**Upright laboratory refrigerator, 12 cu ft**

**Who and why**
- Hospital and research labs keep reagents and samples in closed containers. They need a lockable refrigerator without a freezer that looks after itself.

**Storage**
- 12 cu ft (340 L) chamber with one solid door.
- Any set point from 2 to 10 °C, in rooms up to 30 °C. The alarm follows the liquid's temperature, not brief swings of the air.
- Five shelves, 18 kg on each, moved without tools in steps of 30 mm or finer. They take 1 L bottles, 101 mm across and 225 mm high.

**Door**
- Opens 100° or more with at most 60 N at the handle, and shuts itself from any angle.
- Can be hung on either side. Bears 60 N at the handle when pushed fully open.

**Place and services**
- Stands in a place 700 mm wide, 750 mm deep and 1,750 mm high, back to the wall, handle and fittings included.
- Empty mass 100 kg at most.
- 115 V, 60 Hz, NEMA 5-15 outlet, 2 A at most.
- Screw terminals for the building's alarm line.
- A way in for a logger lead with a 10 mm plug.

**Upkeep and rules**
- Meltwater needs no attention; the door frame stays dry.
- Wiped with detergent or 70% ethanol.
- Refrigerant with a warming potential below 150. Electrical safety to UL 61010-1.

**Volume and making**
- 3,000 a year.
- We are a refrigeration maker with our own sheet-metal, welding, coating, foaming and charging lines. Suppliers cover machining, casting, forging, moulding, extrusion, wire and tube work, pressing and electronics.

**Design reasoning**

**What the walls and the coil must handle**

The worst case is a 2 °C chamber in a 30 °C room. I start from a chamber 508 mm wide and 1,471 mm high, with about 3.4 m² of surface; at 1,366 mm it would hold 315 L, 25 L too little. With 42 mm of polyurethane the leak is 3.4 × 0.023 / 0.042 × 28 = 52 W. Fans, lamp and door openings come on top, so I plan for 140 W at a coil of about -8 °C.

The side walls are 43 mm thick, which makes the body 594 mm wide. In a 700 mm place that leaves about 50 mm of air on each side, and I use it below.

**Moving air instead of a cold wall**

A cold plate on the back wall is simplest, but the wall has only 0.75 m². At 10 W/m²K and 10 K difference, 140 W needs 1.4 m². The plate would also be wet beside the samples.

So a baffle stands 42 mm in front of the liner's back, and a finned coil hangs in the duct behind it. Its 67 aluminium fins give 1.3 m², and their 6 mm pitch leaves room for frost. Two 120 mm fans draw air in at the top and drive it down the duct. Slots below the coil let the cold air out; those above it only stir the air round the upper shelves.

The air sensor runs the compressor. A second probe sits in a small bottle of glycol and water, so its reading lags as a sample does. The bottle hangs above the shelves' top slot: at mid-height it would block three slots and leave a step of 51 mm.

**Compressor below, because water runs down**

A machine bay on the roof would leave the chamber a plain box and could fit under 1,750 mm. But meltwater cannot drain up to it. With the compressor at the bottom rear, water falls from a trough through the wall into a tray on the warm shell and evaporates. The tray holds about 0.38 L below its overflow. The price is a step in the chamber, 165 mm high and 127 mm deep in front of the baffle, which takes 10.6 L.

**The skin as condenser**

A finned condenser would need a third fan and regular cleaning. Instead, steel tube is taped inside both sides and the back, about 2.5 m² of sheet. I estimate 13 W/K, so 210 W of rejected heat needs about 16.2 K, still to be tested. Spacers hold the back 38 mm off the wall.

This has a cost: the warm skins push 2.1 × 0.023 / 0.042 × 16.2 = 19 W more into the chamber while the compressor runs. A last loop of the tube runs behind the steel round the door opening and should keep it above the dew point.

The refrigerant is isobutane, with a warming potential far below 150. All condenser ends come down into the bay, where they can be brazed. Loops in the suction and discharge lines let the compressor move on its rubber mounts.

**Folded steel, foamed into one box**

Shell, liner and door are 0.8 mm galvanised sheet, laser-cut, folded and powder-coated. That suits 3,000 a year without a mould as tall as the chamber. The main panels come to about 8.0 m², or 8.0 × 0.8 × 7.85 = 50 kg. Sheet of 1.2 mm would add 25 kg and break the 100 kg limit.

Steel must not run from the cold liner to the warm front, so extruded PVC strips bridge the 17 mm between them. Foam poured through a 20 mm hole bonds shell, liner and strips. The cavity must be closed first, so wall passages have sleeves, and tube slots are taped for foaming and puttied later.

**A door that shuts itself without rising**

Rising hinges are the usual answer. The door weighs about 16 kg (157 N), so 1.1 N m of closing torque needs 1.1 / 157 = 7.0 mm of lift per radian, or 14 mm by 115°. There are only 4 mm between the door and the cap above it.

I use a torsion bar on the hinge line: 3.2 mm square stainless spring steel, 1,523 mm between its grips, wound a quarter turn. It gives 73,000 × 14.7 × 1.57 / 1,523 = 1.1 N m with the door shut and 2.5 N m at the stop. Its highest stress is 2,520 / 6.8 = 371 MPa.

A magnet strip in the gasket pulls the door onto the steel front. The door stops at 115°, where two M6 screw heads meet at 22 mm radius, one under the door and one on the bottom hinge. For left hanging, the door is turned end for end; bushes, lock slots and switch magnets are at both ends.

**Shelves and their load path**

Shelves are welded wire on clips that hook into slotted uprights at 12.7 mm pitch. A notch in each clip clears the head of the uprights' middle screw, which would otherwise bar three places and leave a step of 51 mm. I size them for 200 N. If the cross wires bring all the load, the worst wire is a 6 mm cross wire of the short shelf, which has only three: 33.3 × (239 - 109) = 4,330 N mm, and 4,330 / 21.2 = 204 MPa. The sides of a deep shelf, 320 mm between clips, see 194 MPa. S235 yields at 235 MPa, enough for a spread load. But 18 kg in one piece at the middle brings 29.5 × 239 / 21.2 = 333 MPa, even if three cross wires share it. So frame and cross wires are S355, drawn cold to a yield of 500 MPa. The 0.8 mm liner gives a screw less than one turn of thread, so 2 mm plates behind it help to hold the upright screws.

**Controls, lock and other processes**

The cap's folded front holds display, keys, switches and lock. A quarter turn swings the lock's cam 8 mm down into the door's top edge. Hinge plates, lug and lever are cut from 5 mm steel. The handle is a bent aluminium bar. Small plastic pieces are injection moulded with draft, and profiles are extruded and mitred.

Compressor, fans, lamp, lock, switches, sensors, drier, accumulator, feet, terminals and fixings are bought.

**Order of assembly**

1. Weld and coat the shell. Tape in the tubes, bond on the roof, insert liner, PVC strips and sleeves, then foam.
2. Fit coil and compressor; braze, putty, evacuate and charge.
3. Fit baffle, fans, lamp, uprights, clips and shelves.
4. Build and foam the door, then fit lug, handle and gasket. The handle screws go in through holes that the gasket covers.
5. Fit the bottom hinge and kick plate, and stand the door on its pin.
6. Fit the cap's front and the top hinge, drop in the closer, wind it and screw it down. Close the cap.
7. Fit the wall spacers, the wall bracket and the port plug, and test. On site, a screw driven over the cap fixes the bracket to the wall.

**Check against the brief**

- Volume, 340 L: met only if the duct counts. It is 340 L with the duct, 312 L in front of the baffle, of which the fan housing takes about 10 L. Whether the buyer counts the duct is still to be asked; if not, the chamber must grow.
- Place: met. 601 mm wide over the port plug, 663 mm deep from spacers to handle, 1,673 mm high, or 1,708 mm over the wall bracket.
- Mass: to be checked. Adding up the pieces gives about 96 kg, so the first unit must be weighed.
- 2 to 10 °C at 30 °C, and a dry door frame: to be tested.
- Alarm follows the liquid: the bottled probe is there; its lag is to be tested.
- Shelf load: met for a load spread over the shelf, 204 MPa at 200 N. The clips' hook necks see about 56 / 6 = 9 MPa of shear. For 18 kg in one piece at the middle, 333 MPa is below the wire's 500 MPa, and below the 355 MPa that S355 keeps where the welds soften it. That three cross wires share such a load is to be tested; shared by two, it would bring about 500 MPa, and the cross wires would have to be thicker.
- Shelf steps: met, with 12.7 mm, and 25.4 mm at the uprights' middle screws and at the chamber's step. There the short uprights end just below a deep shelf's lowest place; 5 × 12.7 = 64 mm shorter, they would leave 89 mm between it and the short shelf's highest. Clips unhook by hand.
- Bottles: met. The shelves stand 21 slots apart, with 21 × 12.7 - 9 = 258 mm free, and a bottle lifted over the 23 mm lip takes 225 + 23 = 248 mm. On the top shelf the fan housing leaves room for two rows, in front.
- Opening angle: met, 115°.
- Opening pull: about 50 N estimated, to be tested.
- Self-closing: 1.1 N m, against an estimated 0.6 N m of friction, to be tested.
- Either side: missed in part. The door can hang on the left, but the closer works only on the right, because its anchor is at one end of the door. The anchor must become an insert that fits either end; its seat is to be worked out.
- 60 N on the open door: 60 × 568 / 21.4 = 1,590 N at the stop. The lug sees under 130 MPa in its own plane, but the screw heads meet below it, which also bends it up against the door. Lug and short M6 screws are to be tested.
- Logger lead: met, 12.7 mm bore.
- Alarm terminals: met, by a three-way screw block on the back of the cap, with the alarm contact on its two outer terminals.
- Supply: 115 V through a NEMA 5-15P plug; planned at 1.4 A, to be measured.
- Meltwater: the tray's evaporation rate is to be tested. No heater melts the coil's frost, so the compressor's stops must be long enough for air at 2 °C to do it; their length is to be worked out and tried.
- Cleaning: coated steel and plastic surfaces; ethanol wiping to be tested.
- Refrigerant: met, with a warming potential of about 3 against 150. But isobutane burns: the charge, and what could spark where a leak may reach it in chamber, bay or cap, must be worked out before release.
- UL 61010-1: cap, compressor and shell are earthed; to be tested. Standing free, the body could tip: it weighs 96 × 9.81 = 942 N. A fifth of that, pulling at the top, gives 188 × 1.67 = 314 N m, and the weight holds back 942 × 0.24 = 226 N m at most. So a bracket of 2 mm sheet ties the cap to the wall, and takes at least (314 - 226) / 1.69 = 52 N. It must be screwed to the wall before use.

One more weak spot is the PVC stiles of the door opening. They are 1.5 m long with 1.5 mm walls, and are easily bent until the foam holds them.

Open points:
- Release waits for the closer anchor that fits either end, which the model below doesn't have yet.
- It also waits for the buyer's word on whether the duct counts as volume, and for the isobutane's charge and possible sparks to be worked out.

design.py (build123d, millimetres) builds the pieces and their assembly, and ends with product, the parts list, where each made piece names the folder of its shop programs. Its other words: bodies: what moves as one, the first standing still; joins: how the copies of a body hold; joints: a tree, each at 0 in the pose drawn; after: joints that move first; holds_by: the pair that keeps a setting, or hand, or load; loose: taken away before the rest moves; stops: copies that meet at the end of a range; loops: pins that close a linkage; springs: their two ends; order: each copy with the way it comes from, and how far; show: about six seconds of the product at work; bends: pressed aside as the other moves; carries: the load of its use; yearly: how many are made in a year; spec: the ratings, loads, sizes and flows of such a product; harnesses: wires and cables with their ends, holds and runs, cut to length; fills: oil, gas, sand, potting or vacuum in a vessel, not drawn. Part 1 of 3:

FILE: design.py
"""Upright forced-air laboratory refrigerator, 12 cu ft, with a reversible solid door that shuts itself."""
from itertools import pairwise
from math import asin, cos, degrees, radians, sin, tan

from build123d import *


# Cabinet. Its panels and tubes share one origin: on the floor, under the middle of the front face.
SIDE, DEPTH, FOOT, ROOF, TOP = 297, 527, 13, 1629, 1673
T, DECK_T, RAIL_T, PLATE_T = 0.8, 1, 2, 5  # sheet gauges
FLANGE, LAP, RELIEF = 25, 20, 2
ROOF_PLAY = 0.3  # the roof's flanges lean in, as a lead-in and as room for coats and adhesive
WALL, BAFFLE_Y, FLOOR, CEILING = 254, 432, 115, 1586  # faces of the chamber
DUCT, BEAD = 42, 3  # air duct behind the baffle, and the sealant in the liner's corners
BACK, STEP_Y, STEP_Z = BAFFLE_Y + DUCT, BAFFLE_Y - 127, FLOOR + 165
BASE_Z, BAY_Y, BAY_Z = 65, 345, 240  # underside and compressor bay
MOUTH, SILL, LINTEL = SIDE - FLANGE, 97, ROOF - FLANGE
INNER, REAR = SIDE - T, DEPTH - 2 * T
PROFILE_T, POUR_D = 1.5, 20  # wall of the profiles, and the hole that the foam is poured through
KICK_TOP, KICK_HALF, KICK_SLOTS, KICK_PITCH = 73, 255, 33, 15
PORT_Y, PORT_Z, PORT_D, SLEEVE_D, TAB_Z = 230, 1095, 12.7, 16, 2
PILOT, CLEAR, M4_CLEAR = 2.7, 4, 4.5  # holes for 3.5 tapping screws, and for M4

# Door
FRONT, DOOR_BACK, DOOR_FOOT, DOOR_TOP = -54, -10, 83, 1625
PIVOT_X, PIVOT_Y = 285, -32  # to hang on the left, the door is turned end for end; the closer works on the right only
PIN_D, PIN_L, WELD, BORE_D, SHANK, BUSH_L = 9.8, 22, 1.5, 10, 14, 24  # hinge pins and bushes
HINGE_X, HINGE_Z, HINGE_HALF, COLLAR_D, COLLAR_TAP = 240, 69, 55.5, 18, 9  # bottom hinge
COLLAR_H = DOOR_FOOT - 1 - HINGE_Z
SWING, STOP_R, STOP_ANGLE, STOP_HEAD, LUG_XS = 115, 22, 78, 10, (-35, -75)  # door stop
BAR, BAR_WAY, LEVER_L = 3.2, 5, 36  # torsion bar: 1.1 N m with the door shut, 2.5 at the stop
BAR_Z, ANCHOR_SOCKET, LEVER_SOCKET = HINGE_Z + COLLAR_H + PIN_L + 1, BAR + 0.1, BAR - 0.08
BAR_L = ROOF + DECK_T + 2 * PLATE_T - BAR_Z
DOOR_H, DOOR_MID = DOOR_TOP - DOOR_FOOT, (DOOR_TOP + DOOR_FOOT) / 2
HANDLE_X, HANDLE_Z, HANDLE_L, HANDLE_W, HANDLE_T, HANDLE_OUT = -283, 847, 490, 26, 14, 45
HANDLE_R, HANDLE_EDGE, HANDLE_PITCH, HANDLE_THREAD, HANDLE_HOLE = 810, 2, 452, 8.5, 10
HANDLE_SCREW_X, ACCESS_D = 18 - SIDE, 7.5  # the screws are reached through the groove under the gasket

# Top cap
DECK, LEDGE, PANEL_Z = ROOF + DECK_T, TOP - T, 1651
CONTROL_X, ROCKER_XS, ROCKER_TILT = 97, (180, 224), 10
ROCKER_STOP, WELL_DROP, CRADLE_DROP, CONTACT_Y, BLADE_T, BLADE_ARM = 2.9, 10, 8.2, 4, 1, 3.2  # inside a rocker switch
STEM_D, STEM_L, STEM_TOP, TOGGLE_PLAY = 5.8, 3.6, 2.4, 0.1
PLUNGER_D, PLUNGER_BORE, PLUNGER_L, PLUNGER_FLOOR, NOSE_R, NOSE_L = 4, 3, 7, 2.3, 1.2, 1.6
SPRING_D, SPRING_WIRE, SPRING_FREE, SPRING_RATE = 2.7, 0.45, 7.2, 5.2  # the rocker's spring has 7 active coils
KEY_X, KEY_PITCH, DISPLAY_SIZE, DISPLAY_DROP, DISPLAY_SCREW_X = 27, 7.5, (66, 24), 8.5, 18.5
LENS_SIZE, BEZEL_T, CASE_SIZE, CASE_DEPTH, BARB_W = (38, 22), 2.5, (70.6, 28.6), 20, 10
CASE_WALL, CASE_DRAFT, ARM_L, SLIT = 1.7, 0.6, 16, 1.4
LOCK_L, LOCK_T, LOCK_REACH, LOCK_SLOT_X = 18, 3, 34, -9
LOCK_Y = FRONT + LOCK_L + LOCK_T / 2
BOARD_AT, BOARD_SIZE, BOARD_PITCH, BOARD_T = (60, 300, ROOF + 8), (140, 90), (130, 80), 1.6
BLOCK_X, BLOCK_Z, BLOCK_PITCH, BLOCK_SCREW_X, GROMMET_AT, GROMMET_D = 148, 1653, 8.8, 18.5, (220, DEPTH, 1656), 7.5
SWITCH_X, CONDUIT_AT = -120, (180, 495)
SOUND_SLOTS = range(-240, 49, 8)  # in the back of the cap, for the buzzer and the supply's heat
INLET_Y, INLET_Z, GLAND_X, GLAND_D, FUSE_X, CORD_D = 490, 42, 228, 16, 195, 7.8  # cord 18/3 SJT

# Chamber
BAFFLE_HALF, BAFFLE_SCREW_X, BRACKET_T = 250, 240, 1.5
VENT_ROWS, VENT_PITCH = [*range(298, 379, 10), *range(703, 1247, 181)], 60
HOOD_Y, HOOD_Z, HOOD_TILT, FAN_X, FAN_DOWN, FAN_PITCH = 255, 1430, 35, 127, 100, 105
LAMP_Y, LAMP_L = 60, 430
LEAD_WAYS = [(0, 410), (-190, LAMP_Y)]  # sleeves through the roof
SLOT_Z, SLOT_PITCH, SLOT_SIZE, UPRIGHT_OUT, MIDDLE_SLOT = 135, 12.7, (2.5, 8), 6, 46
FRONT_POST, REAR_POST, SHORT_POST = (45, 0, 94), (365, 13, 93), (265, 0, 15)  # y, first and last slot
SHELF_SLOTS, CLIP_T = (5, 26, 47, 68, 89), 1.5
SHELF_Y, SHELF_W, SHELF_DEEP, SHELF_SHORT, LIP_H, LIP_OUT = 22, 484, 400, 275, 24, 5
FRAME_WIRE, DECK_WIRE, LIP_WIRE, WIRES, WIRE_PITCH, FRAME_BEND, WIRE_BEND = 6, 3, 5, 36, 12.5, 9, 4
PROBE_X, PROBE_Y, PROBE_Z, VIAL_D, VIAL_L, NECK_D = 234, 170, 1540, 20, 60, 20  # M20 x 1.5 neck
PROBE_WAY, PROBE_WAY_D, SEAL_SIZE = (236, BAFFLE_Y - T, 1350), 12, (19.6, 5.3, 1.5)

# Cooling circuit
TUBE_WALL, LINE_D, CONDENSER_D, EVAPORATOR_D, CAPILLARY_D, CAPILLARY_WALL = 0.7, 6.35, 4.76, 8, 2, 0.6
LINE_BEND, CAPILLARY_BEND, SOCKET, TAPE = 16, 14, 10, 1  # buried tubes lie under foil tape
COMPRESSOR_Y, COMPRESSOR_Z, COMPRESSOR_H, MOUNT_PITCH, STUB_X = 440, 30, 166, (170, 70), -115
RELAY_X, RELAY_Z, EARTH_TAB_X = 120, 66, 106
COIL_Y, COIL_Z, PASSES, PASS_PITCH, HAIRPIN_L, RETURN_L = BAFFLE_Y + DUCT / 2, 545, 8, 36, 417, 17
FINS, FIN_PITCH, FIN_T, FIN_DEEP, FIN_LOCK, END_PLATE_X = 67, 6, 0.2, 36, 30, 200  # 1.3 m2, for 140 W at about -8 C
CONDENSER_ZS, SIDE_PASSES, BACK_PASSES = (300, 1555), range(80, 471, 130), range(-210, 211, 140)  # 17 m on three panels, about 13 W/K
SKIN_X, SKIN_Y, LOOP_X, LOOP_Y, RUN_Z = INNER - 2.4, REAR - 2.4, 280, T + 2.4, 265
TAIL_X, TAIL_Z, LINK_X, LINK_Y, DRIER_Y, DRIER_L, ACCUMULATOR_L = 235, 175, 247, 424, 375, 95, 110
SUCTION_XS, SUCTION_Y, SUCTION_TOP, HOT_X = (-70, -165), 498, 1400, -225
SUCTION_AT, DISCHARGE_AT, CHARGE_AT = (416, 90), (464, 110), (COMPRESSOR_Y, 145)  # y and z of the compressor's stubs
TRAY_SIZE, TRAY_SEAT, TROUGH_SIZE, SPOUT_L, MOULD_T = (170, 120, 25), (90, 6), (496, DUCT - 1, 15), 12, 2

COIL_H, MOUTH_X = PASSES * PASS_PITCH, -END_PLATE_X - 12  # the hairpins open to the left
PASS_ZS = [(k - (PASSES - 1) / 2) * PASS_PITCH for k in range(PASSES)]
INLET_AT, OUTLET_AT = (MOUTH_X + 40, COIL_Z + PASS_ZS[0] - PASS_PITCH), (SUCTION_XS[0], COIL_Z + PASS_ZS[-1] + PASS_PITCH)
HOT_YS = (LINK_Y + PASS_PITCH / 2, LINK_Y - PASS_PITCH / 2)


def serpentine(first, passes, last):
    """A tube that runs up and down inside the skin; it begins and ends in the bay, where its joints can be reached."""
    ups_and_downs = [(*place, z) for i, place in enumerate(passes) for z in (CONDENSER_ZS[::-1] if i % 2 else CONDENSER_ZS)]
    return [(*first[0], TAIL_Z), *[(*place, RUN_Z) for place in (*first, passes[0])], *ups_and_downs[1:-1],
            (*passes[-1], RUN_Z), (*last, RUN_Z), (*last, TAIL_Z)]


LEFT_CONDENSER, RIGHT_CONDENSER = (serpentine([(x, y), (s * SKIN_X, y)], [(s * SKIN_X, v) for v in SIDE_PASSES], (s * LINK_X, SIDE_PASSES[-1]))
                                   for s, x, y in ((-1, HOT_X, DRIER_Y), (1, TAIL_X, HOT_YS[0])))
back_tails = [(s * LINK_X, SIDE_PASSES[-1] + PASS_PITCH) for s in (-1, 1)]
BACK_CONDENSER = serpentine(back_tails[:1], [(x, SKIN_Y) for x in BACK_PASSES], back_tails[1])
WARM_LOOP = [(TAIL_X, HOT_YS[1], TAIL_Z), (TAIL_X, HOT_YS[1], RUN_Z), (LOOP_X, HOT_YS[1], RUN_Z), (LOOP_X, LOOP_Y, RUN_Z),
             (LOOP_X, LOOP_Y, LINTEL + 10), (-LOOP_X, LOOP_Y, LINTEL + 10), (-LOOP_X, LOOP_Y, SILL - 8), (LOOP_X, LOOP_Y, SILL - 8),
             (LOOP_X, LOOP_Y, RUN_Z - 8), (LOOP_X, DRIER_Y, RUN_Z - 8), (TAIL_X, DRIER_Y, RUN_Z - 8), (TAIL_X, DRIER_Y, TAIL_Z)]
HOT_TUBES = (LEFT_CONDENSER, BACK_CONDENSER, RIGHT_CONDENSER, WARM_LOOP)
# 1.9 m of the 3.1 m capillary (about 2 kg/h) is soldered along the suction line, inside the foam of the back wall.
SUCTION = [(MOUTH_X + ACCUMULATOR_L - SOCKET, COIL_Y, OUTLET_AT[1]), *[(SUCTION_XS[0], y, OUTLET_AT[1]) for y in (COIL_Y, SUCTION_Y)],
           *[(x, SUCTION_Y, SUCTION_TOP) for x in SUCTION_XS], (SUCTION_XS[1], SUCTION_Y, TAIL_Z)]
beside, HOOK_X = SUCTION_Y + (EVAPORATOR_D + CAPILLARY_D) / 2, TAIL_X - 38
CAPILLARY = [(TAIL_X, DRIER_Y, TAIL_Z + 2 * SOCKET - DRIER_L), (TAIL_X, DRIER_Y, 65), (HOOK_X, DRIER_Y, 65), (HOOK_X, DRIER_Y, RUN_Z),
             (100, beside, RUN_Z), (SUCTION_XS[1], beside, RUN_Z), *[(x, beside, SUCTION_TOP) for x in SUCTION_XS[::-1]],
             (SUCTION_XS[0], beside, 450), (SUCTION_XS[0], BACK + 12, INLET_AT[1]),
             *[(INLET_AT[0], y, INLET_AT[1]) for y in (BACK + 12, COIL_Y)], (MOUTH_X - 2, COIL_Y, INLET_AT[1])]
# Loops in the bay let the compressor move on its grommets.
SUCTION_LOOP = [*[(x, SUCTION_Y, z) for x, z in ((SUCTION_XS[1], TAIL_Z + SOCKET), (SUCTION_XS[1], 62), (-265, 62), (-265, 205))],
                (-265, SUCTION_AT[0], 205), (-265, *SUCTION_AT), (STUB_X + SOCKET, *SUCTION_AT)]
DISCHARGE = [(HOT_X, DRIER_Y, TAIL_Z + SOCKET), (HOT_X, DRIER_Y, 50),
             *[(x, DISCHARGE_AT[0], z) for x, z in ((HOT_X, 50), (HOT_X, 215), (-180, 215))],
             (-180, *DISCHARGE_AT), (STUB_X + SOCKET, *DISCHARGE_AT)]

# Places. A screw's z points out of the work.
RIGHT, LEFT, AFT, FORE, UP, DOWN = (1, 0, 0), (-1, 0, 0), (0, 1, 0), (0, -1, 0), (0, 0, 1), (0, 0, -1)
BOTH = (-1, 1)
STAND, HANG = (Align.CENTER, Align.CENTER, Align.MIN), (Align.CENTER, Align.CENTER, Align.MAX)


def at(x, y, z, out=UP):
    """A place whose z points out; on upright faces its y points up."""
    return Plane((x, y, z), x_dir=RIGHT if out[2] else Vector(UP).cross(Vector(out)), z_dir=out).location


def corners(pitch):
    return [(i * pitch[0] / 2, j * pitch[1] / 2) for i in BOTH for j in BOTH]


def slot_z(k):
    return SLOT_Z + k * SLOT_PITCH


def screw_slots(first, last):
    return [first, last] + [MIDDLE_SLOT] * (last > MIDDLE_SLOT)


def around(middle, width, height):
    """Places of a mitred frame's lengths: bottom and top, then the sides."""
    return [middle * Rot(Z=a) * Pos(0, -size / 2) for a, size in ((0, height), (180, height), (90, width), (270, width))]


FEET = [Pos(s * 260, y) for y in (40, 490) for s in BOTH]
MOUNTS = [Pos(x, COMPRESSOR_Y + y) for x, y in corners(MOUNT_PITCH)]
FANS = [at(s * FAN_X, HOOD_Y, CEILING - T, FORE) * Rot(X=HOOD_TILT) * Pos(0, -FAN_DOWN) for s in BOTH]
FAN_PLUGS = [(s * 70, 430, 1525) for s in BOTH]
FAN_SCREWS = [fan * Pos(p) for fan in FANS for p in corners((FAN_PITCH, FAN_PITCH))]
HOOD_SCREWS = [at(s * BAFFLE_SCREW_X, HOOD_Y - 11, CEILING - T, DOWN) for s in (-1, 0, 1)]
SEAM_SCREWS = [at(s * BAFFLE_SCREW_X, BAFFLE_Y - 2 * T, HOOD_Z - 12, FORE) for s in (-1, 0, 1)]
BAFFLE_SCREWS = SEAM_SCREWS + [at(s * BAFFLE_SCREW_X, BAFFLE_Y - T, z, FORE) for s in BOTH for z in (323, 818)]
BRACKETS = [at(p.position.X, BACK, p.position.Z, FORE) * Rot(Z=180 * (p.position.X < 0)) for p in BAFFLE_SCREWS]
COVER_PROPS = [Pos(x, y, DECK) for x, y in ((10, 110), (140, 205), (-130, 330), (55, 450))]
COIL = at(0, COIL_Y, COIL_Z, FORE)
END_PLATES = [COIL * Rot(Z=angle) * Pos(X=END_PLATE_X) for angle in (180, 0)]
PLATE_HOLES = [Pos(11, s * 3 * PASS_PITCH, DECK_T - DUCT / 2) for s in BOTH]
PLATE_SCREWS = [place * hole for place in END_PLATES for hole in PLATE_HOLES]
AIR_DAMS = [place * Pos(DECK_T, y) * Rot(X=90) for place, y in zip(END_PLATES, (5 - PASS_PITCH, 5))]
HAIRPINS = [COIL * Pos(MOUTH_X + HAIRPIN_L, z + PASS_PITCH / 2) * Rot(Z=180) for z in PASS_ZS[::2]]
RETURNS = [COIL * Pos(MOUTH_X + SOCKET - RETURN_L, k * PASS_PITCH) for k in range(-4, 5, 2)]
LINKS = [Pos(x, y, TAIL_Z + SOCKET - RETURN_L) * Rot(Y=-90) for x, y in [*[(u, v - PASS_PITCH / 2) for u, v in back_tails], (TAIL_X, LINK_Y)]]
PIPE_WAYS = [at(x, BACK, z, FORE) * Pos(X=-19) for x, z in (OUTLET_AT, INLET_AT)] + [at(TAIL_X - 19, DRIER_Y, BAY_Z, DOWN)]
LAMP_SCREWS = [at(s * (LAMP_L / 2 + 7), LAMP_Y, CEILING - 2, DOWN) for s in BOTH]
POST_SCREWS = [at(s * (WALL - UPRIGHT_OUT), y, slot_z(k), (-s, 0, 0))
               for y, *ends in (FRONT_POST, REAR_POST, SHORT_POST) for s in BOTH for k in screw_slots(*ends)]
SCREW_PLATES = [place * Pos(Z=-UPRIGHT_OUT - T - RAIL_T) for place in POST_SCREWS]
PROBE_SCREWS = [at(WALL - RAIL_T, PROBE_Y + 16, PROBE_Z + s * 7, LEFT) for s in BOTH]
KICK_SCREWS = [at(s * 247, -T, KICK_TOP + 7, FORE) for s in (-1, 0, 1)]
DECK_SCREWS = [at(s * 230, y, DECK) for s in BOTH for y in (20, 500)]
COVER_SCREWS = [at(s * 280, DEPTH, ROOF + 11, AFT) for s in BOTH]
BRACKET_SCREWS = [at(x, DEPTH + RAIL_T, ROOF + 11, AFT) for x in (64, 100)]
BLOCK_SCREWS = [at(BLOCK_X + s * BLOCK_SCREW_X, DEPTH + 4, BLOCK_Z, AFT) for s in BOTH]
SPACER_SCREWS = [at(s * 250, DEPTH - T + MOULD_T, 1400, AFT) for s in BOTH]
TOP_BOLTS = [at(s * PIVOT_X, y, DECK + PLATE_T) for s in (1, -1) for y in (24, 60)]
LOW_BOLTS = [at(s * HINGE_X + x, -t, 46, FORE) for s, t in ((1, PLATE_T), (-1, T)) for x in (-20, 0, 20)]
HANDLE_SCREWS = [at(HANDLE_SCREW_X, FRONT + T + RAIL_T, HANDLE_Z + s * HANDLE_PITCH / 2, AFT) for s in BOTH]
BOARD_POSTS = [Pos(BOARD_AT[0] + x, BOARD_AT[1] + y, ROOF) for x, y in corners(BOARD_PITCH)]
GLAND, FUSE = (at(x, INLET_Y, INLET_Z, AFT) for x in (GLAND_X, FUSE_X))
RISER_CLIP, SENSOR_CLIP = at(170, 385, DECK), at(20, BACK, 1485, FORE)
EARTHS = [Pos(225, 300, DECK), Pos(250, 430, FOOT + RAIL_T), Pos(185, 400, FOOT + RAIL_T)]  # cap, cord, and bonding wires
LEAD_SEALS = [Pos(x, y, ROOF - 25) for x, y in LEAD_WAYS]
P_CLIPS = [SENSOR_CLIP, RISER_CLIP]
TIE_MOUNTS = [Pos(x, y, DECK) for x, y in ((180, 190), (218, 70), (85, 185), (150, 70), (35, 185), (85, 70),
                                            (-45, 190), (-100, 70), (-90, 230), (-165, 125), (110, 440))]
CONTROL, LOCK = at(CONTROL_X, FRONT, PANEL_Z, FORE), at(0, FRONT, PANEL_Z, FORE)
ROCKERS = [at(x, FRONT, PANEL_Z, FORE) for x in ROCKER_XS]
BLADE_TILT = degrees(asin(CRADLE_DROP / BLADE_ARM * sin(radians(ROCKER_TILT)))) - ROCKER_TILT
NOSE_DROP = BLADE_ARM * sin(radians(BLADE_TILT)) / sin(radians(ROCKER_TILT))
BLADES = [place * Pos(Z=-CRADLE_DROP) * Rot(X=-BLADE_TILT) for place in ROCKERS]
PLUNGERS = [place * Rot(X=ROCKER_TILT) * Pos(Z=-NOSE_DROP) for place in ROCKERS]
SPRINGS, SPRING_L = [place * Pos(Z=PLUNGER_FLOOR) for place in PLUNGERS], STEM_TOP + NOSE_DROP - PLUNGER_FLOOR
KEYS = [(s * KEY_X, k * KEY_PITCH) for s in BOTH for k in (-1, 0, 1)]
BLOCK, PORT, PROBE = at(BLOCK_X, DEPTH, BLOCK_Z, AFT), at(SIDE, PORT_Y, PORT_Z, RIGHT), at(PROBE_X, PROBE_Y, PROBE_Z, FORE)
VIAL, PLUG = PROBE * Pos(Z=6), at(90, 550, 13, RIGHT)
DRAIN = Pos(0, BACK - TROUGH_SIZE[1] / 2, STEP_Z)
SLEEVES = [PORT, *[at(x, y, ROOF) for x, y in LEAD_WAYS], DRAIN]
BACKERS = [Pos(s * PIVOT_X, 42, ROOF - T - PLATE_T) * Rot(Z=90 - 90 * s) for s in (1, -1)]
LOW_PIN, TOP_PIN, LUG = (Pos(PIVOT_X, PIVOT_Y, z) for z in (HINGE_Z, DECK, DOOR_FOOT - PLATE_T))
LUG_STOP, HINGE_STOP = (Vector(STOP_R, 0).rotate(Axis.Z, STOP_ANGLE + a) for a in (0, SWING + 2 * degrees(asin(STOP_HEAD / 2 / STOP_R))))
STOPS = [LUG * Pos(LUG_STOP) * Rot(X=180), LOW_PIN * Pos(HINGE_STOP)]
LUG_SCREWS = [LUG * at(x, 0, 0, DOWN) for x in LUG_XS]
DOOR_PLATES = [Pos(PIVOT_X, PIVOT_Y, z) for z in (DOOR_FOOT + T, DOOR_TOP - T - PLATE_T)]
BUSHES = [at(PIVOT_X, PIVOT_Y, DOOR_FOOT, DOWN), at(PIVOT_X, PIVOT_Y, DOOR_TOP)]
ANCHOR, LEVER = Pos(PIVOT_X, PIVOT_Y, DOOR_FOOT + BUSH_L), TOP_PIN * Pos(Z=PLATE_T)
DOOR_ENDS = [Pos(Z=DOOR_MID) * Rot(Y=angle) * Pos(Z=DOOR_H / 2) for angle in (0, 180)]
POCKETS = [place * Pos(LOCK_SLOT_X, LOCK_Y, -T) for place in DOOR_ENDS]
DOOR_MAGNETS = [place * Pos(SWITCH_X, PIVOT_Y, -3) for place in DOOR_ENDS]
POUR_HOLES = [at(0, BAY_Y, 150, AFT), at(-150, PIVOT_Y, DOOR_FOOT, DOWN)]
STRIP = at(HANDLE_SCREW_X, FRONT + T, HANDLE_Z, AFT)
BREAKERS = around(at(0, 0, (SILL + LINTEL) / 2, FORE), 2 * MOUTH, LINTEL - SILL)
DOOR_EDGES = around(at(0, DOOR_BACK, DOOR_MID, AFT), 2 * SIDE, DOOR_H)
DOOR_PANEL = at(0, DOOR_BACK - PROFILE_T, DOOR_MID, FORE)
SHELVES = [Pos(0, SHELF_Y, slot_z(k) + FRAME_WIRE / 2) for k in SHELF_SLOTS]
CLIPS = [Pos(s * (WALL - UPRIGHT_OUT), post[0], slot_z(k)) * Rot(Z=90 + 90 * s) * Rot(X=90) * Pos(Z=-CLIP_T / 2)
         for k in SHELF_SLOTS for post in (FRONT_POST, REAR_POST if k > REAR_POST[1] else SHORT_POST) for s in BOTH]
WIRE_Z = (FRAME_WIRE + DECK_WIRE) / 2
WIRE_XS = [(i - (WIRES - 1) / 2) * WIRE_PITCH for i in range(WIRES)]
CROSS_YS = [[depth * i / bays for i in range(1, bays)] for depth, bays in [(SHELF_SHORT, 4)] + [(SHELF_DEEP, 5)] * 4]
BOTTLE = SHELVES[1] * Pos(-70, 65, WIRE_Z + DECK_WIRE / 2)


# Features: each works on the part that is being built.
def block(xs, ys, zs, mode=Mode.ADD):
    with Locations((sum(xs) / 2, sum(ys) / 2, sum(zs) / 2)):
        Box(abs(xs[1] - xs[0]), abs(ys[1] - ys[0]), abs(zs[1] - zs[0]), mode=mode)


def run(plane, sketch, span, mode=Mode.ADD):
    """Extrudes a section between two coordinates of the axis that is square to its plane."""
    axis = Vector([abs(c) for c in plane.z_dir])
    extrude(Pos(axis * min(span)) * plane.location * sketch, abs(span[1] - span[0]), dir=axis, mode=mode)


def prism(plane, points, span, mode=Mode.ADD):
    run(plane, Face(Wire.make_polygon(points)), span, mode)


def fold(plane, points, span, t=T):
    """Sheet bent with an inside radius of one thickness; the metal lies left of the line through the points."""
    line = [Vector(p) for p in points]
    lefts = [Vector(UP).cross(b - a).normalized() for a, b in pairwise(line)]
    other = [p + (m + n) * (t / (1 + m.dot(n))) for p, m, n in zip(line, lefts[:1] + lefts, lefts + lefts[-1:])]
    with BuildSketch() as section:
        Polygon(*line, *other[::-1], align=None)
        for p, q, (m, n) in zip(line[1:], other[1:], pairwise(lefts)):
            for corner, radius in zip((p, q), (2 * t, t) if m.cross(n).Z > 0 else (t, 2 * t)):
                fillet(section.vertices().sort_by_distance(corner)[0], radius)
    run(plane, section.sketch, span)


def holes(places, d, depth=8):
    with Locations(*places):
        Hole(d / 2, depth)


def windows(places, w, h, slot=False):
    """Rectangles, or slots with round ends, through a sheet."""
    with BuildSketch() as shape:
        SlotOverall(max(w, h), min(w, h), rotation=90 * (h > w)) if slot else Rectangle(w, h)
    with Locations(*places):
        add(Pos(Z=-5) * Solid.extrude(shape.face(), (0, 0, 10)), mode=Mode.SUBTRACT)


def turned(points, mode=Mode.ADD):
    """Revolves a closed (radius, z) outline."""
    revolve(Plane.XZ * Face(Wire.make_polygon(points)), Axis.Z, mode=mode)


def drafted(size, radius, z, height, draft, mode=Mode.ADD):
    """A rounded rectangle at z that narrows as it rises, or as it falls if the height is negative."""
    with BuildSketch(Plane.XY.offset(z)) as plan:
        RectangleRounded(*size[:2], radius)
    extrude(plan.sketch, height, taper=draft, mode=mode)


def bent_line(points, radius):
    with BuildLine() as path:
        FilletPolyline(points, radius=radius)
    return Wire(path.edges())


# Families of pieces
def round_part(points):
    with BuildPart() as part:
        turned(points)
    return part.part


def ring(outside, bore, length):
    return round_part([(bore / 2, 0), (outside / 2, 0), (outside / 2, length), (bore / 2, length)])


def tube(points, radius, d, wall=0):
    """Tube or wire, bent to one radius at each corner."""
    with BuildPart() as part:
        with BuildSketch(Plane(points[0], z_dir=Vector(points[1]) - Vector(points[0]))):
            Circle(d / 2)
            if wall:
                Circle(d / 2 - wall, mode=Mode.SUBTRACT)
        sweep(path=bent_line(points, radius))
    return part.part


def mitred(section, length):
    """A profile (outline, then its hollows) along x, mitred at both ends; y points into the frame."""
    with BuildPart() as part:
        for k, outline in enumerate(section):
            prism(Plane.YZ, outline, (-length / 2, length / 2), Mode.SUBTRACT if k else Mode.ADD)
        prism(Plane.XY, [(-length / 2 - 1, -1), (length / 2 + 1, -1), (0, length / 2)], (-20, 20), Mode.INTERSECT)
    return part.part


# Shell
def make_left_side():
    with BuildPart() as part:
        fold(Plane.XY, [(LAP - SIDE, DEPTH), (-SIDE, DEPTH), (-SIDE, 0), (-MOUTH, 0)], (FOOT, ROOF))
    return part.part


def make_right_side():
    with BuildPart() as part:
        add(make_left_side().mirror(Plane.YZ))
        holes([PORT], SLEEVE_D + 0.2)
    return part.part


def make_roof():
    mouth, side, back = MOUTH - ROOF_PLAY, INNER - ROOF_PLAY, REAR - ROOF_PLAY
    with BuildPart() as part:
        fold(Plane.YZ, [(back, ROOF - LAP), (REAR, ROOF), (0, ROOF), (0, LINTEL)], (-mouth, mouth))
        fold(Plane.XZ, [(side, ROOF - LAP), (INNER, ROOF), (-INNER, ROOF), (-side, ROOF - LAP)], (RELIEF, REAR - RELIEF))
        holes([*DECK_SCREWS, RISER_CLIP], PILOT)
        holes(TOP_BOLTS, 5.5)
        holes([*SLEEVES[1:3], (*CONDUIT_AT, ROOF)], SLEEVE_D + 0.5)
    return part.part


def make_base():
    """Sill, underside and compressor bay in one sheet"""
    with BuildPart() as part:
        fold(Plane.YZ, [(0, SILL), (0, BASE_Z), (LAP, BASE_Z)], (-MOUTH, MOUTH))
        fold(Plane.YZ, [(LAP, BASE_Z), (BAY_Y, BASE_Z), (BAY_Y, BAY_Z), (REAR, BAY_Z), (REAR, BAY_Z + LAP)],
             (RELIEF - INNER, INNER - RELIEF))
        fold(Plane.XZ, [(-INNER, BASE_Z + LAP), (-INNER, BASE_Z), (INNER, BASE_Z), (INNER, BASE_Z + LAP)], (RELIEF, BAY_Y - RELIEF))
        fold(Plane.XY, [(INNER, BAY_Y - LAP), (INNER, BAY_Y), (-INNER, BAY_Y), (-INNER, BAY_Y - LAP)], (BASE_Z + LAP + 1, BAY_Z - 1))
        fold(Plane.XZ, [(-INNER, BAY_Z + LAP), (-INNER, BAY_Z), (INNER, BAY_Z), (INNER, BAY_Z + LAP)], (BAY_Y + 1, REAR - RELIEF))
        block((0.2 - INNER, INNER - 0.2), (BAY_Y - T, BAY_Y), (BASE_Z + RELIEF, BASE_Z + LAP))
        holes(KICK_SCREWS, PILOT)
        holes(POUR_HOLES[:1], POUR_D)
        holes([(*line[k][:2], BAY_Z) for line in HOT_TUBES for k in (0, -1)], 5.5)
        holes([(*SUCTION[-1][:2], BAY_Z)], EVAPORATOR_D + 0.5)
        windows(PIPE_WAYS[2:], 52, 10)
        holes([(*CONDUIT_AT, BAY_Z), DRAIN * Pos(Z=BAY_Z - STEP_Z)], SLEEVE_D + 0.5)
    return part.part


def make_back_panel():
    with BuildPart() as part:
        block((RELIEF - SIDE, SIDE - RELIEF), (REAR, REAR + T), (BAY_Z, ROOF))
        holes(SPACER_SCREWS, PILOT)
    return part.part


def rail(section, ys):
    """A cross member with tabs for the side panels"""
    fold(Plane.YZ, section, (-MOUTH, MOUTH), RAIL_T)
    fold(Plane.XZ, [(-INNER, FOOT + 35), (-INNER, FOOT), (INNER, FOOT), (INNER, FOOT + 35)], ys, RAIL_T)
    holes([Pos(Z=FOOT) * foot for foot in FEET], 10.5)


def make_front_rail():
    with BuildPart() as part:
        rail([(14, BASE_Z), (0, BASE_Z), (0, FOOT), (80, FOOT), (80, FOOT + LAP)], (5, 75))
        holes(LOW_BOLTS, 6.4)
        windows([at(x, 0, 40, FORE) for x in range(-180, 181, 60)], 45, 25)  # air to the compressor
    return part.part


def make_compressor_plate():
    with BuildPart() as part:
        rail([(BAY_Y + 5, FOOT + 15), (BAY_Y + 5, FOOT), (DEPTH, FOOT), (DEPTH, FOOT + 15)], (BAY_Y + 10, DEPTH - 5))
        holes([Pos(Z=FOOT) * mount for mount in MOUNTS], 8.7)
        holes(EARTHS[1:], 4)
    return part.part


def make_inlet_bracket():
    """Holds gland and fuse inside the bay, so that the cord has room to bend in front of the wall"""
    y, z = INLET_Y - RAIL_T, FOOT + RAIL_T
    with BuildPart() as part:
        fold(Plane.YZ, [(y, INLET_Z + 16), (y, z), (y + 25, z)], (FUSE_X - 15, GLAND_X + 17), RAIL_T)
        holes([GLAND], GLAND_D + 0.5)
        holes([FUSE], 12.7)
    return part.part


def make_kick_plate():
    with BuildPart() as part:
        fold(Plane.XY, [(-SIDE, -0.5), (-SIDE, FRONT), (SIDE, FRONT), (SIDE, -0.5)], (FOOT + RELIEF, KICK_TOP - RELIEF))
        fold(Plane.YZ, [(FRONT, FOOT + LAP), (FRONT, FOOT), (FRONT + 30, FOOT)], (RELIEF - SIDE, SIDE - RELIEF))
        fold(Plane.YZ, [(-T, KICK_TOP + 13), (-T, KICK_TOP), (FRONT, KICK_TOP), (FRONT, FOOT + LAP)], (-KICK_HALF, KICK_HALF))
        slots = [at((i - KICK_SLOTS // 2) * KICK_PITCH, FRONT, (FOOT + KICK_TOP) / 2, FORE) for i in range(KICK_SLOTS)]
        windows(slots, 6, 42, slot=True)
        holes(KICK_SCREWS, CLEAR)
    return part.part


def make_wall_spacer():
    return round_part([(CLEAR / 2, 0), (CLEAR / 2, -MOULD_T), (11, -MOULD_T), (12, 36), (10, 36), (9, 0)])


def make_wall_bracket():
    """Ties the cap to the building's wall, by a screw that is reached over the cover"""
    y, wall = DEPTH + RAIL_T, DEPTH + 37
    with BuildPart() as part:
        fold(Plane.YZ, [(y, ROOF + 1), (y, ROOF + 22), (wall, ROOF + 22), (wall, TOP + 35)], (54, 110), RAIL_T)
        holes(BRACKET_SCREWS, CLEAR)
        holes([at(82, wall, TOP + 20, AFT)], 6.5)
    return part.part


# Liner
LINER = [(PROFILE_T, CEILING), (BACK, CEILING), (BACK, STEP_Z), (STEP_Y, STEP_Z), (STEP_Y, FLOOR), (PROFILE_T, FLOOR)]


def make_liner():
    with BuildPart() as part:
        fold(Plane.YZ, LINER, (T - WALL, WALL - T))
        holes([*HOOD_SCREWS, *LAMP_SCREWS, *PLATE_SCREWS, SENSOR_CLIP], PILOT)
        holes([*[(x, y, CEILING) for x, y in LEAD_WAYS], DRAIN], SLEEVE_D + 0.2)
        windows(PIPE_WAYS[:2], 52, 10)
    return part.part


def liner_wall():
    """The right wall; its flanges lap over the liner on the foam side."""
    x, low, high, back = WALL + T, FLOOR - 2 * T, CEILING + 2 * T, BACK + 2 * T
    riser, tread = STEP_Y + 2 * T, STEP_Z - 2 * T
    with BuildPart() as part:
        prism(Plane.YZ, LINER, (WALL, x))
        fold(Plane.XZ, [(x - LAP, low), (x, low), (x, low + LAP)], (PROFILE_T, STEP_Y - 1))
        fold(Plane.XY, [(x, riser - LAP), (x, riser), (x - LAP, riser)], (FLOOR + 1, STEP_Z - LAP - RELIEF))
        fold(Plane.XZ, [(x - LAP, tread), (x, tread), (x, tread + LAP)], (STEP_Y + RELIEF, BACK - 1))
        fold(Plane.XY, [(x, back - LAP), (x, back), (x - LAP, back)], (STEP_Z + 1, CEILING - 1))
        fold(Plane.XZ, [(x, high - LAP), (x, high), (x - LAP, high)], (PROFILE_T, BACK - 1))
        holes([p for p in POST_SCREWS if p.position.X > 0], PILOT)
        holes(HOOD_SCREWS[2:], 5.5)
    return part.part


def make_left_wall():
    return liner_wall().mirror(Plane.YZ)


def make_right_wall():
    with BuildPart() as part:
        add(liner_wall())
        holes(PROBE_SCREWS, PILOT)
        holes([PORT], SLEEVE_D + 0.2, 50)
    return part.part


def make_screw_plate():
    """Welded behind the liner wall, so that an upright's screw holds by two threads"""
    return plate((24, 24), 2, RAIL_T, [(0, 0)], PILOT)


def sealant_bead():
    """A cove along the right wall's seam, from lintel to sill"""
    start = 14  # behind the breaker
    with BuildPart() as part:
        with BuildLine() as seam:
            Polyline([(WALL, max(y, start), z) for y, z in LINER])
        with BuildSketch(Plane((WALL, start, CEILING), x_dir=RIGHT, z_dir=AFT)):
            Polygon((0, BEAD), (-BEAD, 0), (-BEAD, -T / 2), (0, -T / 2), align=None)
        sweep(path=seam.line, transition=Transition.RIGHT)
        add(make_liner(), mode=Mode.SUBTRACT)
    return part.solids().sort_by(SortBy.VOLUME)[-1]


BREAKER = [[(0, 0), (0, -8), (1.5, -8), (1.5, -1.5), (18, -1.5), (18, -14), (19.5, -14), (19.5, -0.8), (18.7, 0)]]


def make_breaker_rail():
    return mitred(BREAKER, 2 * MOUTH)


def make_breaker_stile():
    return mitred(BREAKER, LINTEL - SILL)


def make_sleeve():
    return ring(SLEEVE_D, PORT_D, WALL - SIDE)


def make_conduit():
    """Takes the mains wires from the bay to the cap"""
    return ring(SLEEVE_D, PORT_D, DECK - BAY_Z + 6)


def make_port_flange():
    return round_part([(PORT_D / 2, 0), (21, 0), (20.8, 1.2), (17, 2.6), (11, 3), (PORT_D / 2, 3)])


def make_port_plug():
    """A hollow bung, 0.15 a side larger than the port, with a tab to pull it by"""
    r = PORT_D / 2 + 0.15
    with BuildPart() as part:
        turned([(0, 4), (9, 4), (9, 0), (r, 0), (r, -8), (r - 0.7, -10), (4.9, -10), (4.7, 1), (0, 1)])
        with BuildSketch(Plane.XY.offset(TAB_Z)), Locations((0, -12)):
            SlotOverall(24, 12, rotation=90)
        extrude(amount=4 - TAB_Z)
    return part.part


def wall_cavity():
    with BuildPart() as part:
        prism(Plane.YZ, [(T, BASE_Z + T), (BAY_Y - T, BASE_Z + T), (BAY_Y - T, BAY_Z + T), (REAR, BAY_Z + T),
                         (REAR, ROOF - T), (T, ROOF - T)], (-INNER, INNER))
        prism(Plane.YZ, [(0, FLOOR - T), (STEP_Y + T, FLOOR - T), (STEP_Y + T, STEP_Z - T),
                         (BACK + T, STEP_Z - T), (BACK + T, CEILING + T), (0, CEILING + T)],
              (-WALL - T, WALL + T), Mode.SUBTRACT)
    return part.part


def buried_tubes():
    return [*[tube(line, LINE_BEND, CONDENSER_D + TAPE) for line in HOT_TUBES],
            tube(SUCTION, LINE_BEND, EVAPORATOR_D) + tube(CAPILLARY, CAPILLARY_BEND, CAPILLARY_D + 3 * TAPE)]


def make_cabinet_foam():
    """Rigid polyurethane, foamed between shell and liner"""
    with BuildPart() as part:
        add(wall_cavity())
        block((-MOUTH, MOUTH), (0, PROFILE_T), (SILL, LINTEL), Mode.SUBTRACT)
        for place, breaker in zip(BREAKERS, [make_breaker_rail()] * 2 + [make_breaker_stile()] * 2):
            add(place * breaker, mode=Mode.SUBTRACT)
        add(buried_tubes() + copies(make_hinge_backer(), BACKERS) + copies(make_screw_plate(), SCREW_PLATES), mode=Mode.SUBTRACT)
        holes(SLEEVES, SLEEVE_D + 0.1, 50)
        holes([(*CONDUIT_AT, ROOF)], SLEEVE_D + 0.1, ROOF - BAY_Z)
        holes(POUR_HOLES[:1], POUR_D + 1, 4)
        holes([*KICK_SCREWS, *DECK_SCREWS, *SPACER_SCREWS, *HOOD_SCREWS, *LAMP_SCREWS, *PLATE_SCREWS, *PROBE_SCREWS, *POST_SCREWS,
               *TOP_BOLTS, *P_CLIPS], 5, 14)  # screw tips
    return part.part


# Door
def make_door_pan():
    with BuildPart() as part:
        fold(Plane.XY, [(-SIDE, DOOR_BACK), (-SIDE, FRONT), (SIDE, FRONT), (SIDE, DOOR_BACK)], (DOOR_FOOT + RELIEF, DOOR_TOP - RELIEF))
        fold(Plane.YZ, [(DOOR_BACK, DOOR_TOP), (FRONT, DOOR_TOP), (FRONT, DOOR_FOOT), (DOOR_BACK, DOOR_FOOT)],
             (RELIEF - SIDE, SIDE - RELIEF))
        for s in BOTH:  # the flanges run on to close the corners
            block((s * INNER, s * SIDE), (FRONT + RELIEF, DOOR_BACK), (DOOR_FOOT, DOOR_TOP))
        for z in (DOOR_FOOT, DOOR_TOP - T):
            block((0.2 - INNER, INNER - 0.2), (FRONT + RELIEF, DOOR_BACK), (z, z + T))
        holes(HANDLE_SCREWS, M4_CLEAR)
        windows(BUSHES, SHANK + 0.5, SHANK + 0.5)
        holes([bush * Pos(X=x) for bush in BUSHES for x in LUG_XS], 5.5)
        windows(POCKETS, 42, LOCK_T + 3)
        holes(POUR_HOLES[1:], POUR_D)
        holes(DOOR_MAGNETS, 10.2)
    return part.part


DOOR_FRAME = [[(T, 0), (T, -4), (2.3, -4), (2.3, -1.5), (13, -1.5), (13, -8), (23, -8), (23, -1.5), (38, -1.5), (38, 0),
               (19.5, 0), (19.5, -1.5), (21.5, -1.5), (21.5, -6.5), (14.5, -6.5), (14.5, -1.5), (16.5, -1.5), (16.5, 0)]]
GASKET = [[(6, 0), (16.7, 0), (16.7, -1), (17.4, -1.2), (17.4, -4.3), (16.1, -1.6), (15.6, -1.8), (17.6, -6), (18.4, -6),
           (20.4, -1.8), (19.9, -1.6), (18.6, -4.3), (18.6, -1.2), (19.3, -1), (19.3, 0),  # dart: its barbs fold to 2.3 in the slot of 3
           (30, 0), (30, 1), (26, 5), (18.8, 6.2), (18.8, 7.4), (23.2, 10.8), (22.9, 11.2), (18.8, 8),  # lip, squeezed from 11.2 to 10
           (18.8, 10), (6.8, 10), (6.8, 5.7), (10.5, 3.3), (6, 1)],
          [(7.1, 1), (29.3, 1), (25.7, 4.5), (18.8, 5.7), (7.8, 5.7),
           (11.6, 3.3)],  # bellows, 0.5 thick so that the magnet can stretch them
          [(7.3, 6.2), (18.3, 6.2), (18.3, 9.5), (7.3, 9.5)]]  # magnet chamber


def make_door_rail():
    return mitred(DOOR_FRAME, 2 * SIDE)


def make_door_stile():
    return mitred(DOOR_FRAME, DOOR_H)


def make_handle_stile():
    with BuildPart() as part:
        add(make_door_stile())
        holes([DOOR_EDGES[2].inverse() * place for place in HANDLE_SCREWS], ACCESS_D, 50)
    return part.part


def make_screw_sleeve():
    """Keeps the way to a handle screw open through the foam"""
    return ring(10, ACCESS_D, DOOR_BACK - 8 - HANDLE_SCREWS[0].position.Y)


def make_short_gasket():
    return mitred(GASKET, 2 * SIDE)


def make_long_gasket():
    return mitred(GASKET, DOOR_H)


def magnet_strip(edge):
    """Slid into the gasket, and shut in by its welded corners."""
    return mitred([[(7.5, 6.5), (18, 6.5), (18, 9.5), (7.5, 9.5)]], edge - 0.6)


def make_door_panel():
    with BuildPart() as part:
        Box(2 * SIDE - 50, DOOR_H - 50, T, align=STAND)
    return part.part


def make_door_foam():
    """Rigid polyurethane"""
    with BuildPart() as part:
        block((-INNER, INNER), (FRONT + T, DOOR_BACK - PROFILE_T), (DOOR_FOOT + T, DOOR_TOP - T))
        for place, piece in [*zip(DOOR_EDGES, [make_door_rail()] * 2 + [make_door_stile()] * 2),
                             (DOOR_PANEL, make_door_panel()), (STRIP, make_handle_strip())]:
            add(place * piece, mode=Mode.SUBTRACT)
        for piece in [*copies(make_door_plate(), DOOR_PLATES), *copies(make_lock_pocket(), POCKETS), ANCHOR * make_bar_anchor()]:
            room = piece.bounding_box()
            block(*zip(room.min, room.max), Mode.SUBTRACT)
        holes(BUSHES, SHANK, BUSH_L)
        holes(BUSHES[:1], BAR_WAY + 3, DOOR_H)
        holes([place * Pos(Z=3) for place in DOOR_MAGNETS], 10, 3)
        holes([bush * Pos(X=x) for bush in BUSHES for x in LUG_XS], 5, 9)
        holes(POUR_HOLES[1:], POUR_D + 1, 4)
        holes(HANDLE_SCREWS, 10.1, 34)
    return part.solids().sort_by(SortBy.VOLUME)[-1]  # the dart groove stays empty


def make_handle():
    centre = HANDLE_OUT - HANDLE_R
    with BuildPart() as part:
        with BuildSketch(Plane.YZ):
            with Locations((0, HANDLE_OUT - HANDLE_T / 2)):
                RectangleRounded(HANDLE_W, HANDLE_T, HANDLE_EDGE)
        revolve(axis=Axis((0, 0, centre), AFT))
        Box(HANDLE_L, 2 * HANDLE_W, 2 * HANDLE_OUT, align=STAND, mode=Mode.INTERSECT)
        ends = [(s * HANDLE_PITCH / 2, HANDLE_X - HANDLE_SCREW_X, 0) for s in BOTH]
        holes(ends, 4, HANDLE_THREAD)  # M4
        holes(ends, 3.3, HANDLE_HOLE)
    return part.part


def make_handle_strip():
    """Spreads the handle's pull over the door skin"""
    with BuildPart() as part:
        Box(22, HANDLE_L, RAIL_T, align=STAND)
        holes([(0, s * HANDLE_PITCH / 2, 0) for s in BOTH], M4_CLEAR)
    return part.part


def make_lock_pocket():
    """Keeps the foam out of the lock cam's way"""
    with BuildPart() as part:
        drafted((48, 11), 3, 0, -12, 1)
        drafted((44, 7), 1, 0, -10, 1, Mode.SUBTRACT)
    return part.part


# Hinges, stop and closer
def make_door_plate():
    with BuildPart() as part:
        block((LUG_XS[1] - 10, 10.8), (-19, 17), (0, PLATE_T))
        windows([Pos()], SHANK, SHANK)
        holes([(x, 0) for x in LUG_XS], 5)  # M5
    return part.part


def make_hinge_backer():
    with BuildPart() as part:
        block((-31, 9), (-30, 30), (0, PLATE_T))
        holes([BACKERS[0].inverse() * bolt for bolt in TOP_BOLTS[:2]], 5, 15)  # M5
    return part.part


def make_top_hinge():
    """It lies on the deck, and fits either side."""
    with BuildPart() as part:
        add(Pos(Y=47) * plate((20, 112), 2, PLATE_T))
        holes([TOP_PIN.inverse() * bolt for bolt in TOP_BOLTS[:2]], 5.5)
        holes([Pos()], BORE_D)
        holes([(0, LEVER_L)], 4)  # M4
    return part.part


def make_top_pin():
    """Its weld lies in the chamfer, and is dressed flush."""
    r = PIN_D / 2
    return round_part([(BAR_WAY / 2, -PLATE_T), (r - WELD, -PLATE_T), (r, WELD - PLATE_T), (r, PIN_L - 1), (r - 1, PIN_L), (BAR_WAY / 2, PIN_L)])


def either_hand(place):
    """A hole of the bottom hinge, and its twin for a door that hangs on the left."""
    x, y, z = place.position
    return [(x, y, z), (2 * HINGE_X - x, y, z)]


def make_bottom_hinge():
    with BuildPart() as part:
        fold(Plane.YZ, [(0, 28), (0, HINGE_Z), (FRONT + 1.5, HINGE_Z)], (HINGE_X - HINGE_HALF, HINGE_X + HINGE_HALF), PLATE_T)
        windows(LOW_BOLTS[:3], 5.5, 7.5, slot=True)  # set the door's height
        holes(either_hand(LOW_PIN), 8.4)
        holes(either_hand(STOPS[1]), 6)  # M6
    return part.part


def make_hinge_blank():
    """Closes the kick plate's spare notch; it changes sides with the bottom hinge."""
    with BuildPart() as part:
        fold(Plane.YZ, [(0, 36), (0, KICK_TOP - 1), (FRONT + 2, KICK_TOP - 1)], (-HINGE_X - HINGE_HALF, HINGE_HALF - HINGE_X))
        holes(LOW_BOLTS[3:], 5.5)
    return part.part

def make_bottom_pin():
    """The door stands on its collar."""
    r, tip = PIN_D / 2, COLLAR_H + PIN_L
    with BuildPart() as part:
        turned([(0, 0), (COLLAR_D / 2, 0), (COLLAR_D / 2, COLLAR_H), (r, COLLAR_H), (r, tip - 1), (r - 1, tip), (0, tip)])
        holes([Pos()], 8, COLLAR_TAP)  # M8
        holes([Pos()], 6.8, COLLAR_TAP + 2)
    return part.part


def make_door_bush():
    """A thrust flange, a square that keys into the door plate, and a sleeve for the pin."""
    with BuildPart() as part:
        Cylinder(10, 1, align=STAND)
        drafted((SHANK + 0.08, SHANK + 0.08), 1, 0, -T - PLATE_T, 0)
        turned([(0, 0), (SHANK / 2 - 0.1, 0), (SHANK / 2 - 0.4, -BUSH_L), (0, -BUSH_L)])
        turned([(0, -PIN_L), (BORE_D / 2 + 0.05, -PIN_L), (BORE_D / 2 + 0.28, 1), (0, 1)], Mode.SUBTRACT)
        Hole(BAR_WAY / 2)
    return part.part


def make_stop_lug():
    """Under the door; the head of its screw meets that of the screw in the bottom hinge."""
    end = LUG_XS[1] - 9
    with BuildPart() as part:
        with BuildSketch() as shape:
            Polygon((end, -9), (-26, -9), (-5, 12), (11.5, 12), (11.5, 28), (-12, 28), (-40, 9), (end, 9), align=None)
            fillet(shape.vertices(), 4)
        extrude(amount=PLATE_T)
        holes([(x, 0) for x in LUG_XS], 5.3)
        holes([Pos(LUG_STOP)], 6)  # M6
    return part.part


def make_torsion_bar():
    """On the hinge line, from the anchor in the door to the lever. Fitted with a quarter turn of twist; drawn straight"""
    with BuildPart() as part:
        Box(BAR, BAR, BAR_L, align=STAND)
    return part.part


def make_bar_tube():
    return ring(BAR_WAY + 3, BAR_WAY, DOOR_H - 2 * BUSH_L - PLATE_T)


def make_bar_anchor():
    """Lies against the door's skin, in the foam."""
    with BuildPart() as part:
        block((-80, 10), (FRONT + T - PIVOT_Y, 13), (0, PLATE_T))
        windows([Pos()], ANCHOR_SOCKET, ANCHOR_SOCKET)
    return part.part


def make_closer_lever():
    """Pressed on the bar. It goes in pointing left, is swung back to wind the bar, and is screwed to the top hinge."""
    with BuildPart() as part:
        with BuildSketch():
            SlotCenterPoint((0, LEVER_L / 2), (0, 0), 16)
        extrude(amount=PLATE_T)
        windows([Pos()], LEVER_SOCKET, LEVER_SOCKET)
        holes([(0, LEVER_L)], M4_CLEAR)
    return part.part


# Top cap
def make_fascia():
    """The front of the cap, with a ledge for the cover; it runs on as the deck for the electrics."""
    with BuildPart() as part:
        fold(Plane.YZ, [(FRONT + 10, LEDGE), (FRONT, LEDGE), (FRONT, ROOF), (DEPTH - T, ROOF), (DEPTH - T, ROOF + 18)],
             (RELIEF - SIDE, SIDE - RELIEF), DECK_T)
        block((-SIDE, SIDE), (FRONT, FRONT + DECK_T), (ROOF + 2.5, LEDGE - 2.5))
        holes(TOP_BOLTS, 5.5)
        holes([(s * PIVOT_X, PIVOT_Y, ROOF) for s in BOTH], BORE_D + 1)
        windows([CONTROL], 71, 29)
        windows(ROCKERS, 13.2, 19.4)  # 13 x 19.2, with room for the coat
        extrude(LOCK * double_d(19.4, 16.4), 2, both=True, mode=Mode.SUBTRACT)  # cam lock hole, 19 x 16
        windows([Pos(LOCK_SLOT_X, LOCK_Y, ROOF)], 42, LOCK_T + 2)
        holes(DECK_SCREWS, CLEAR)
        holes([*COVER_SCREWS, *BRACKET_SCREWS, RISER_CLIP], PILOT)
        holes(BOARD_POSTS, 4.2)
        holes(EARTHS[:1], 4)
        holes([(SWITCH_X, PIVOT_Y, ROOF)], 9.7)
        holes([*SLEEVES[1:3], (*CONDUIT_AT, ROOF)], SLEEVE_D + 2)
    return part.part


def make_top_cover():
    """It laps over the fascia's ledge, so that spills run off, and lies on four props."""
    front = FRONT + DECK_T + 0.2
    with BuildPart() as part:
        fold(Plane.XZ, [(SIDE, ROOF), (SIDE, TOP), (-SIDE, TOP), (-SIDE, ROOF)], (front + 2 * T, DEPTH - RELIEF))
        fold(Plane.YZ, [(DEPTH, ROOF), (DEPTH, TOP), (front, TOP)], (RELIEF - SIDE, SIDE - RELIEF))
        for s in BOTH:  # the sides run on to close the rear corners; in front they turn in and hook under the ledge
            block((s * INNER, s * SIDE), (0, DEPTH), (ROOF, TOP - RELIEF))
            fold(Plane.XY, [(s * (SIDE - 14), front), (s * SIDE, front), (s * SIDE, 0)][::s], (ROOF + 2.5, LEDGE - 2))
        holes(COVER_SCREWS + BRACKET_SCREWS, CLEAR)
        holes(BLOCK_SCREWS, PILOT)
        holes([at(*GROMMET_AT, AFT)], GROMMET_D)
        windows([at(x, DEPTH, TOP - 15, AFT) for x in SOUND_SLOTS], 4, 18, slot=True)
    return part.part


def double_d(d, flats):
    with BuildSketch() as shape:
        Circle(d / 2)
        Rectangle(d + 1, flats, mode=Mode.INTERSECT)
    return shape.sketch


def make_lock_cam():
    """Drawn unlocked; a quarter turn swings it down into the door"""
    with BuildPart() as part:
        with BuildSketch(), Locations((4 - LOCK_REACH / 2, 0)):
            SlotOverall(LOCK_REACH + 8, 16)
        extrude(amount=LOCK_T)
        windows([Pos()], 6.2, 6.2)
    return part.part
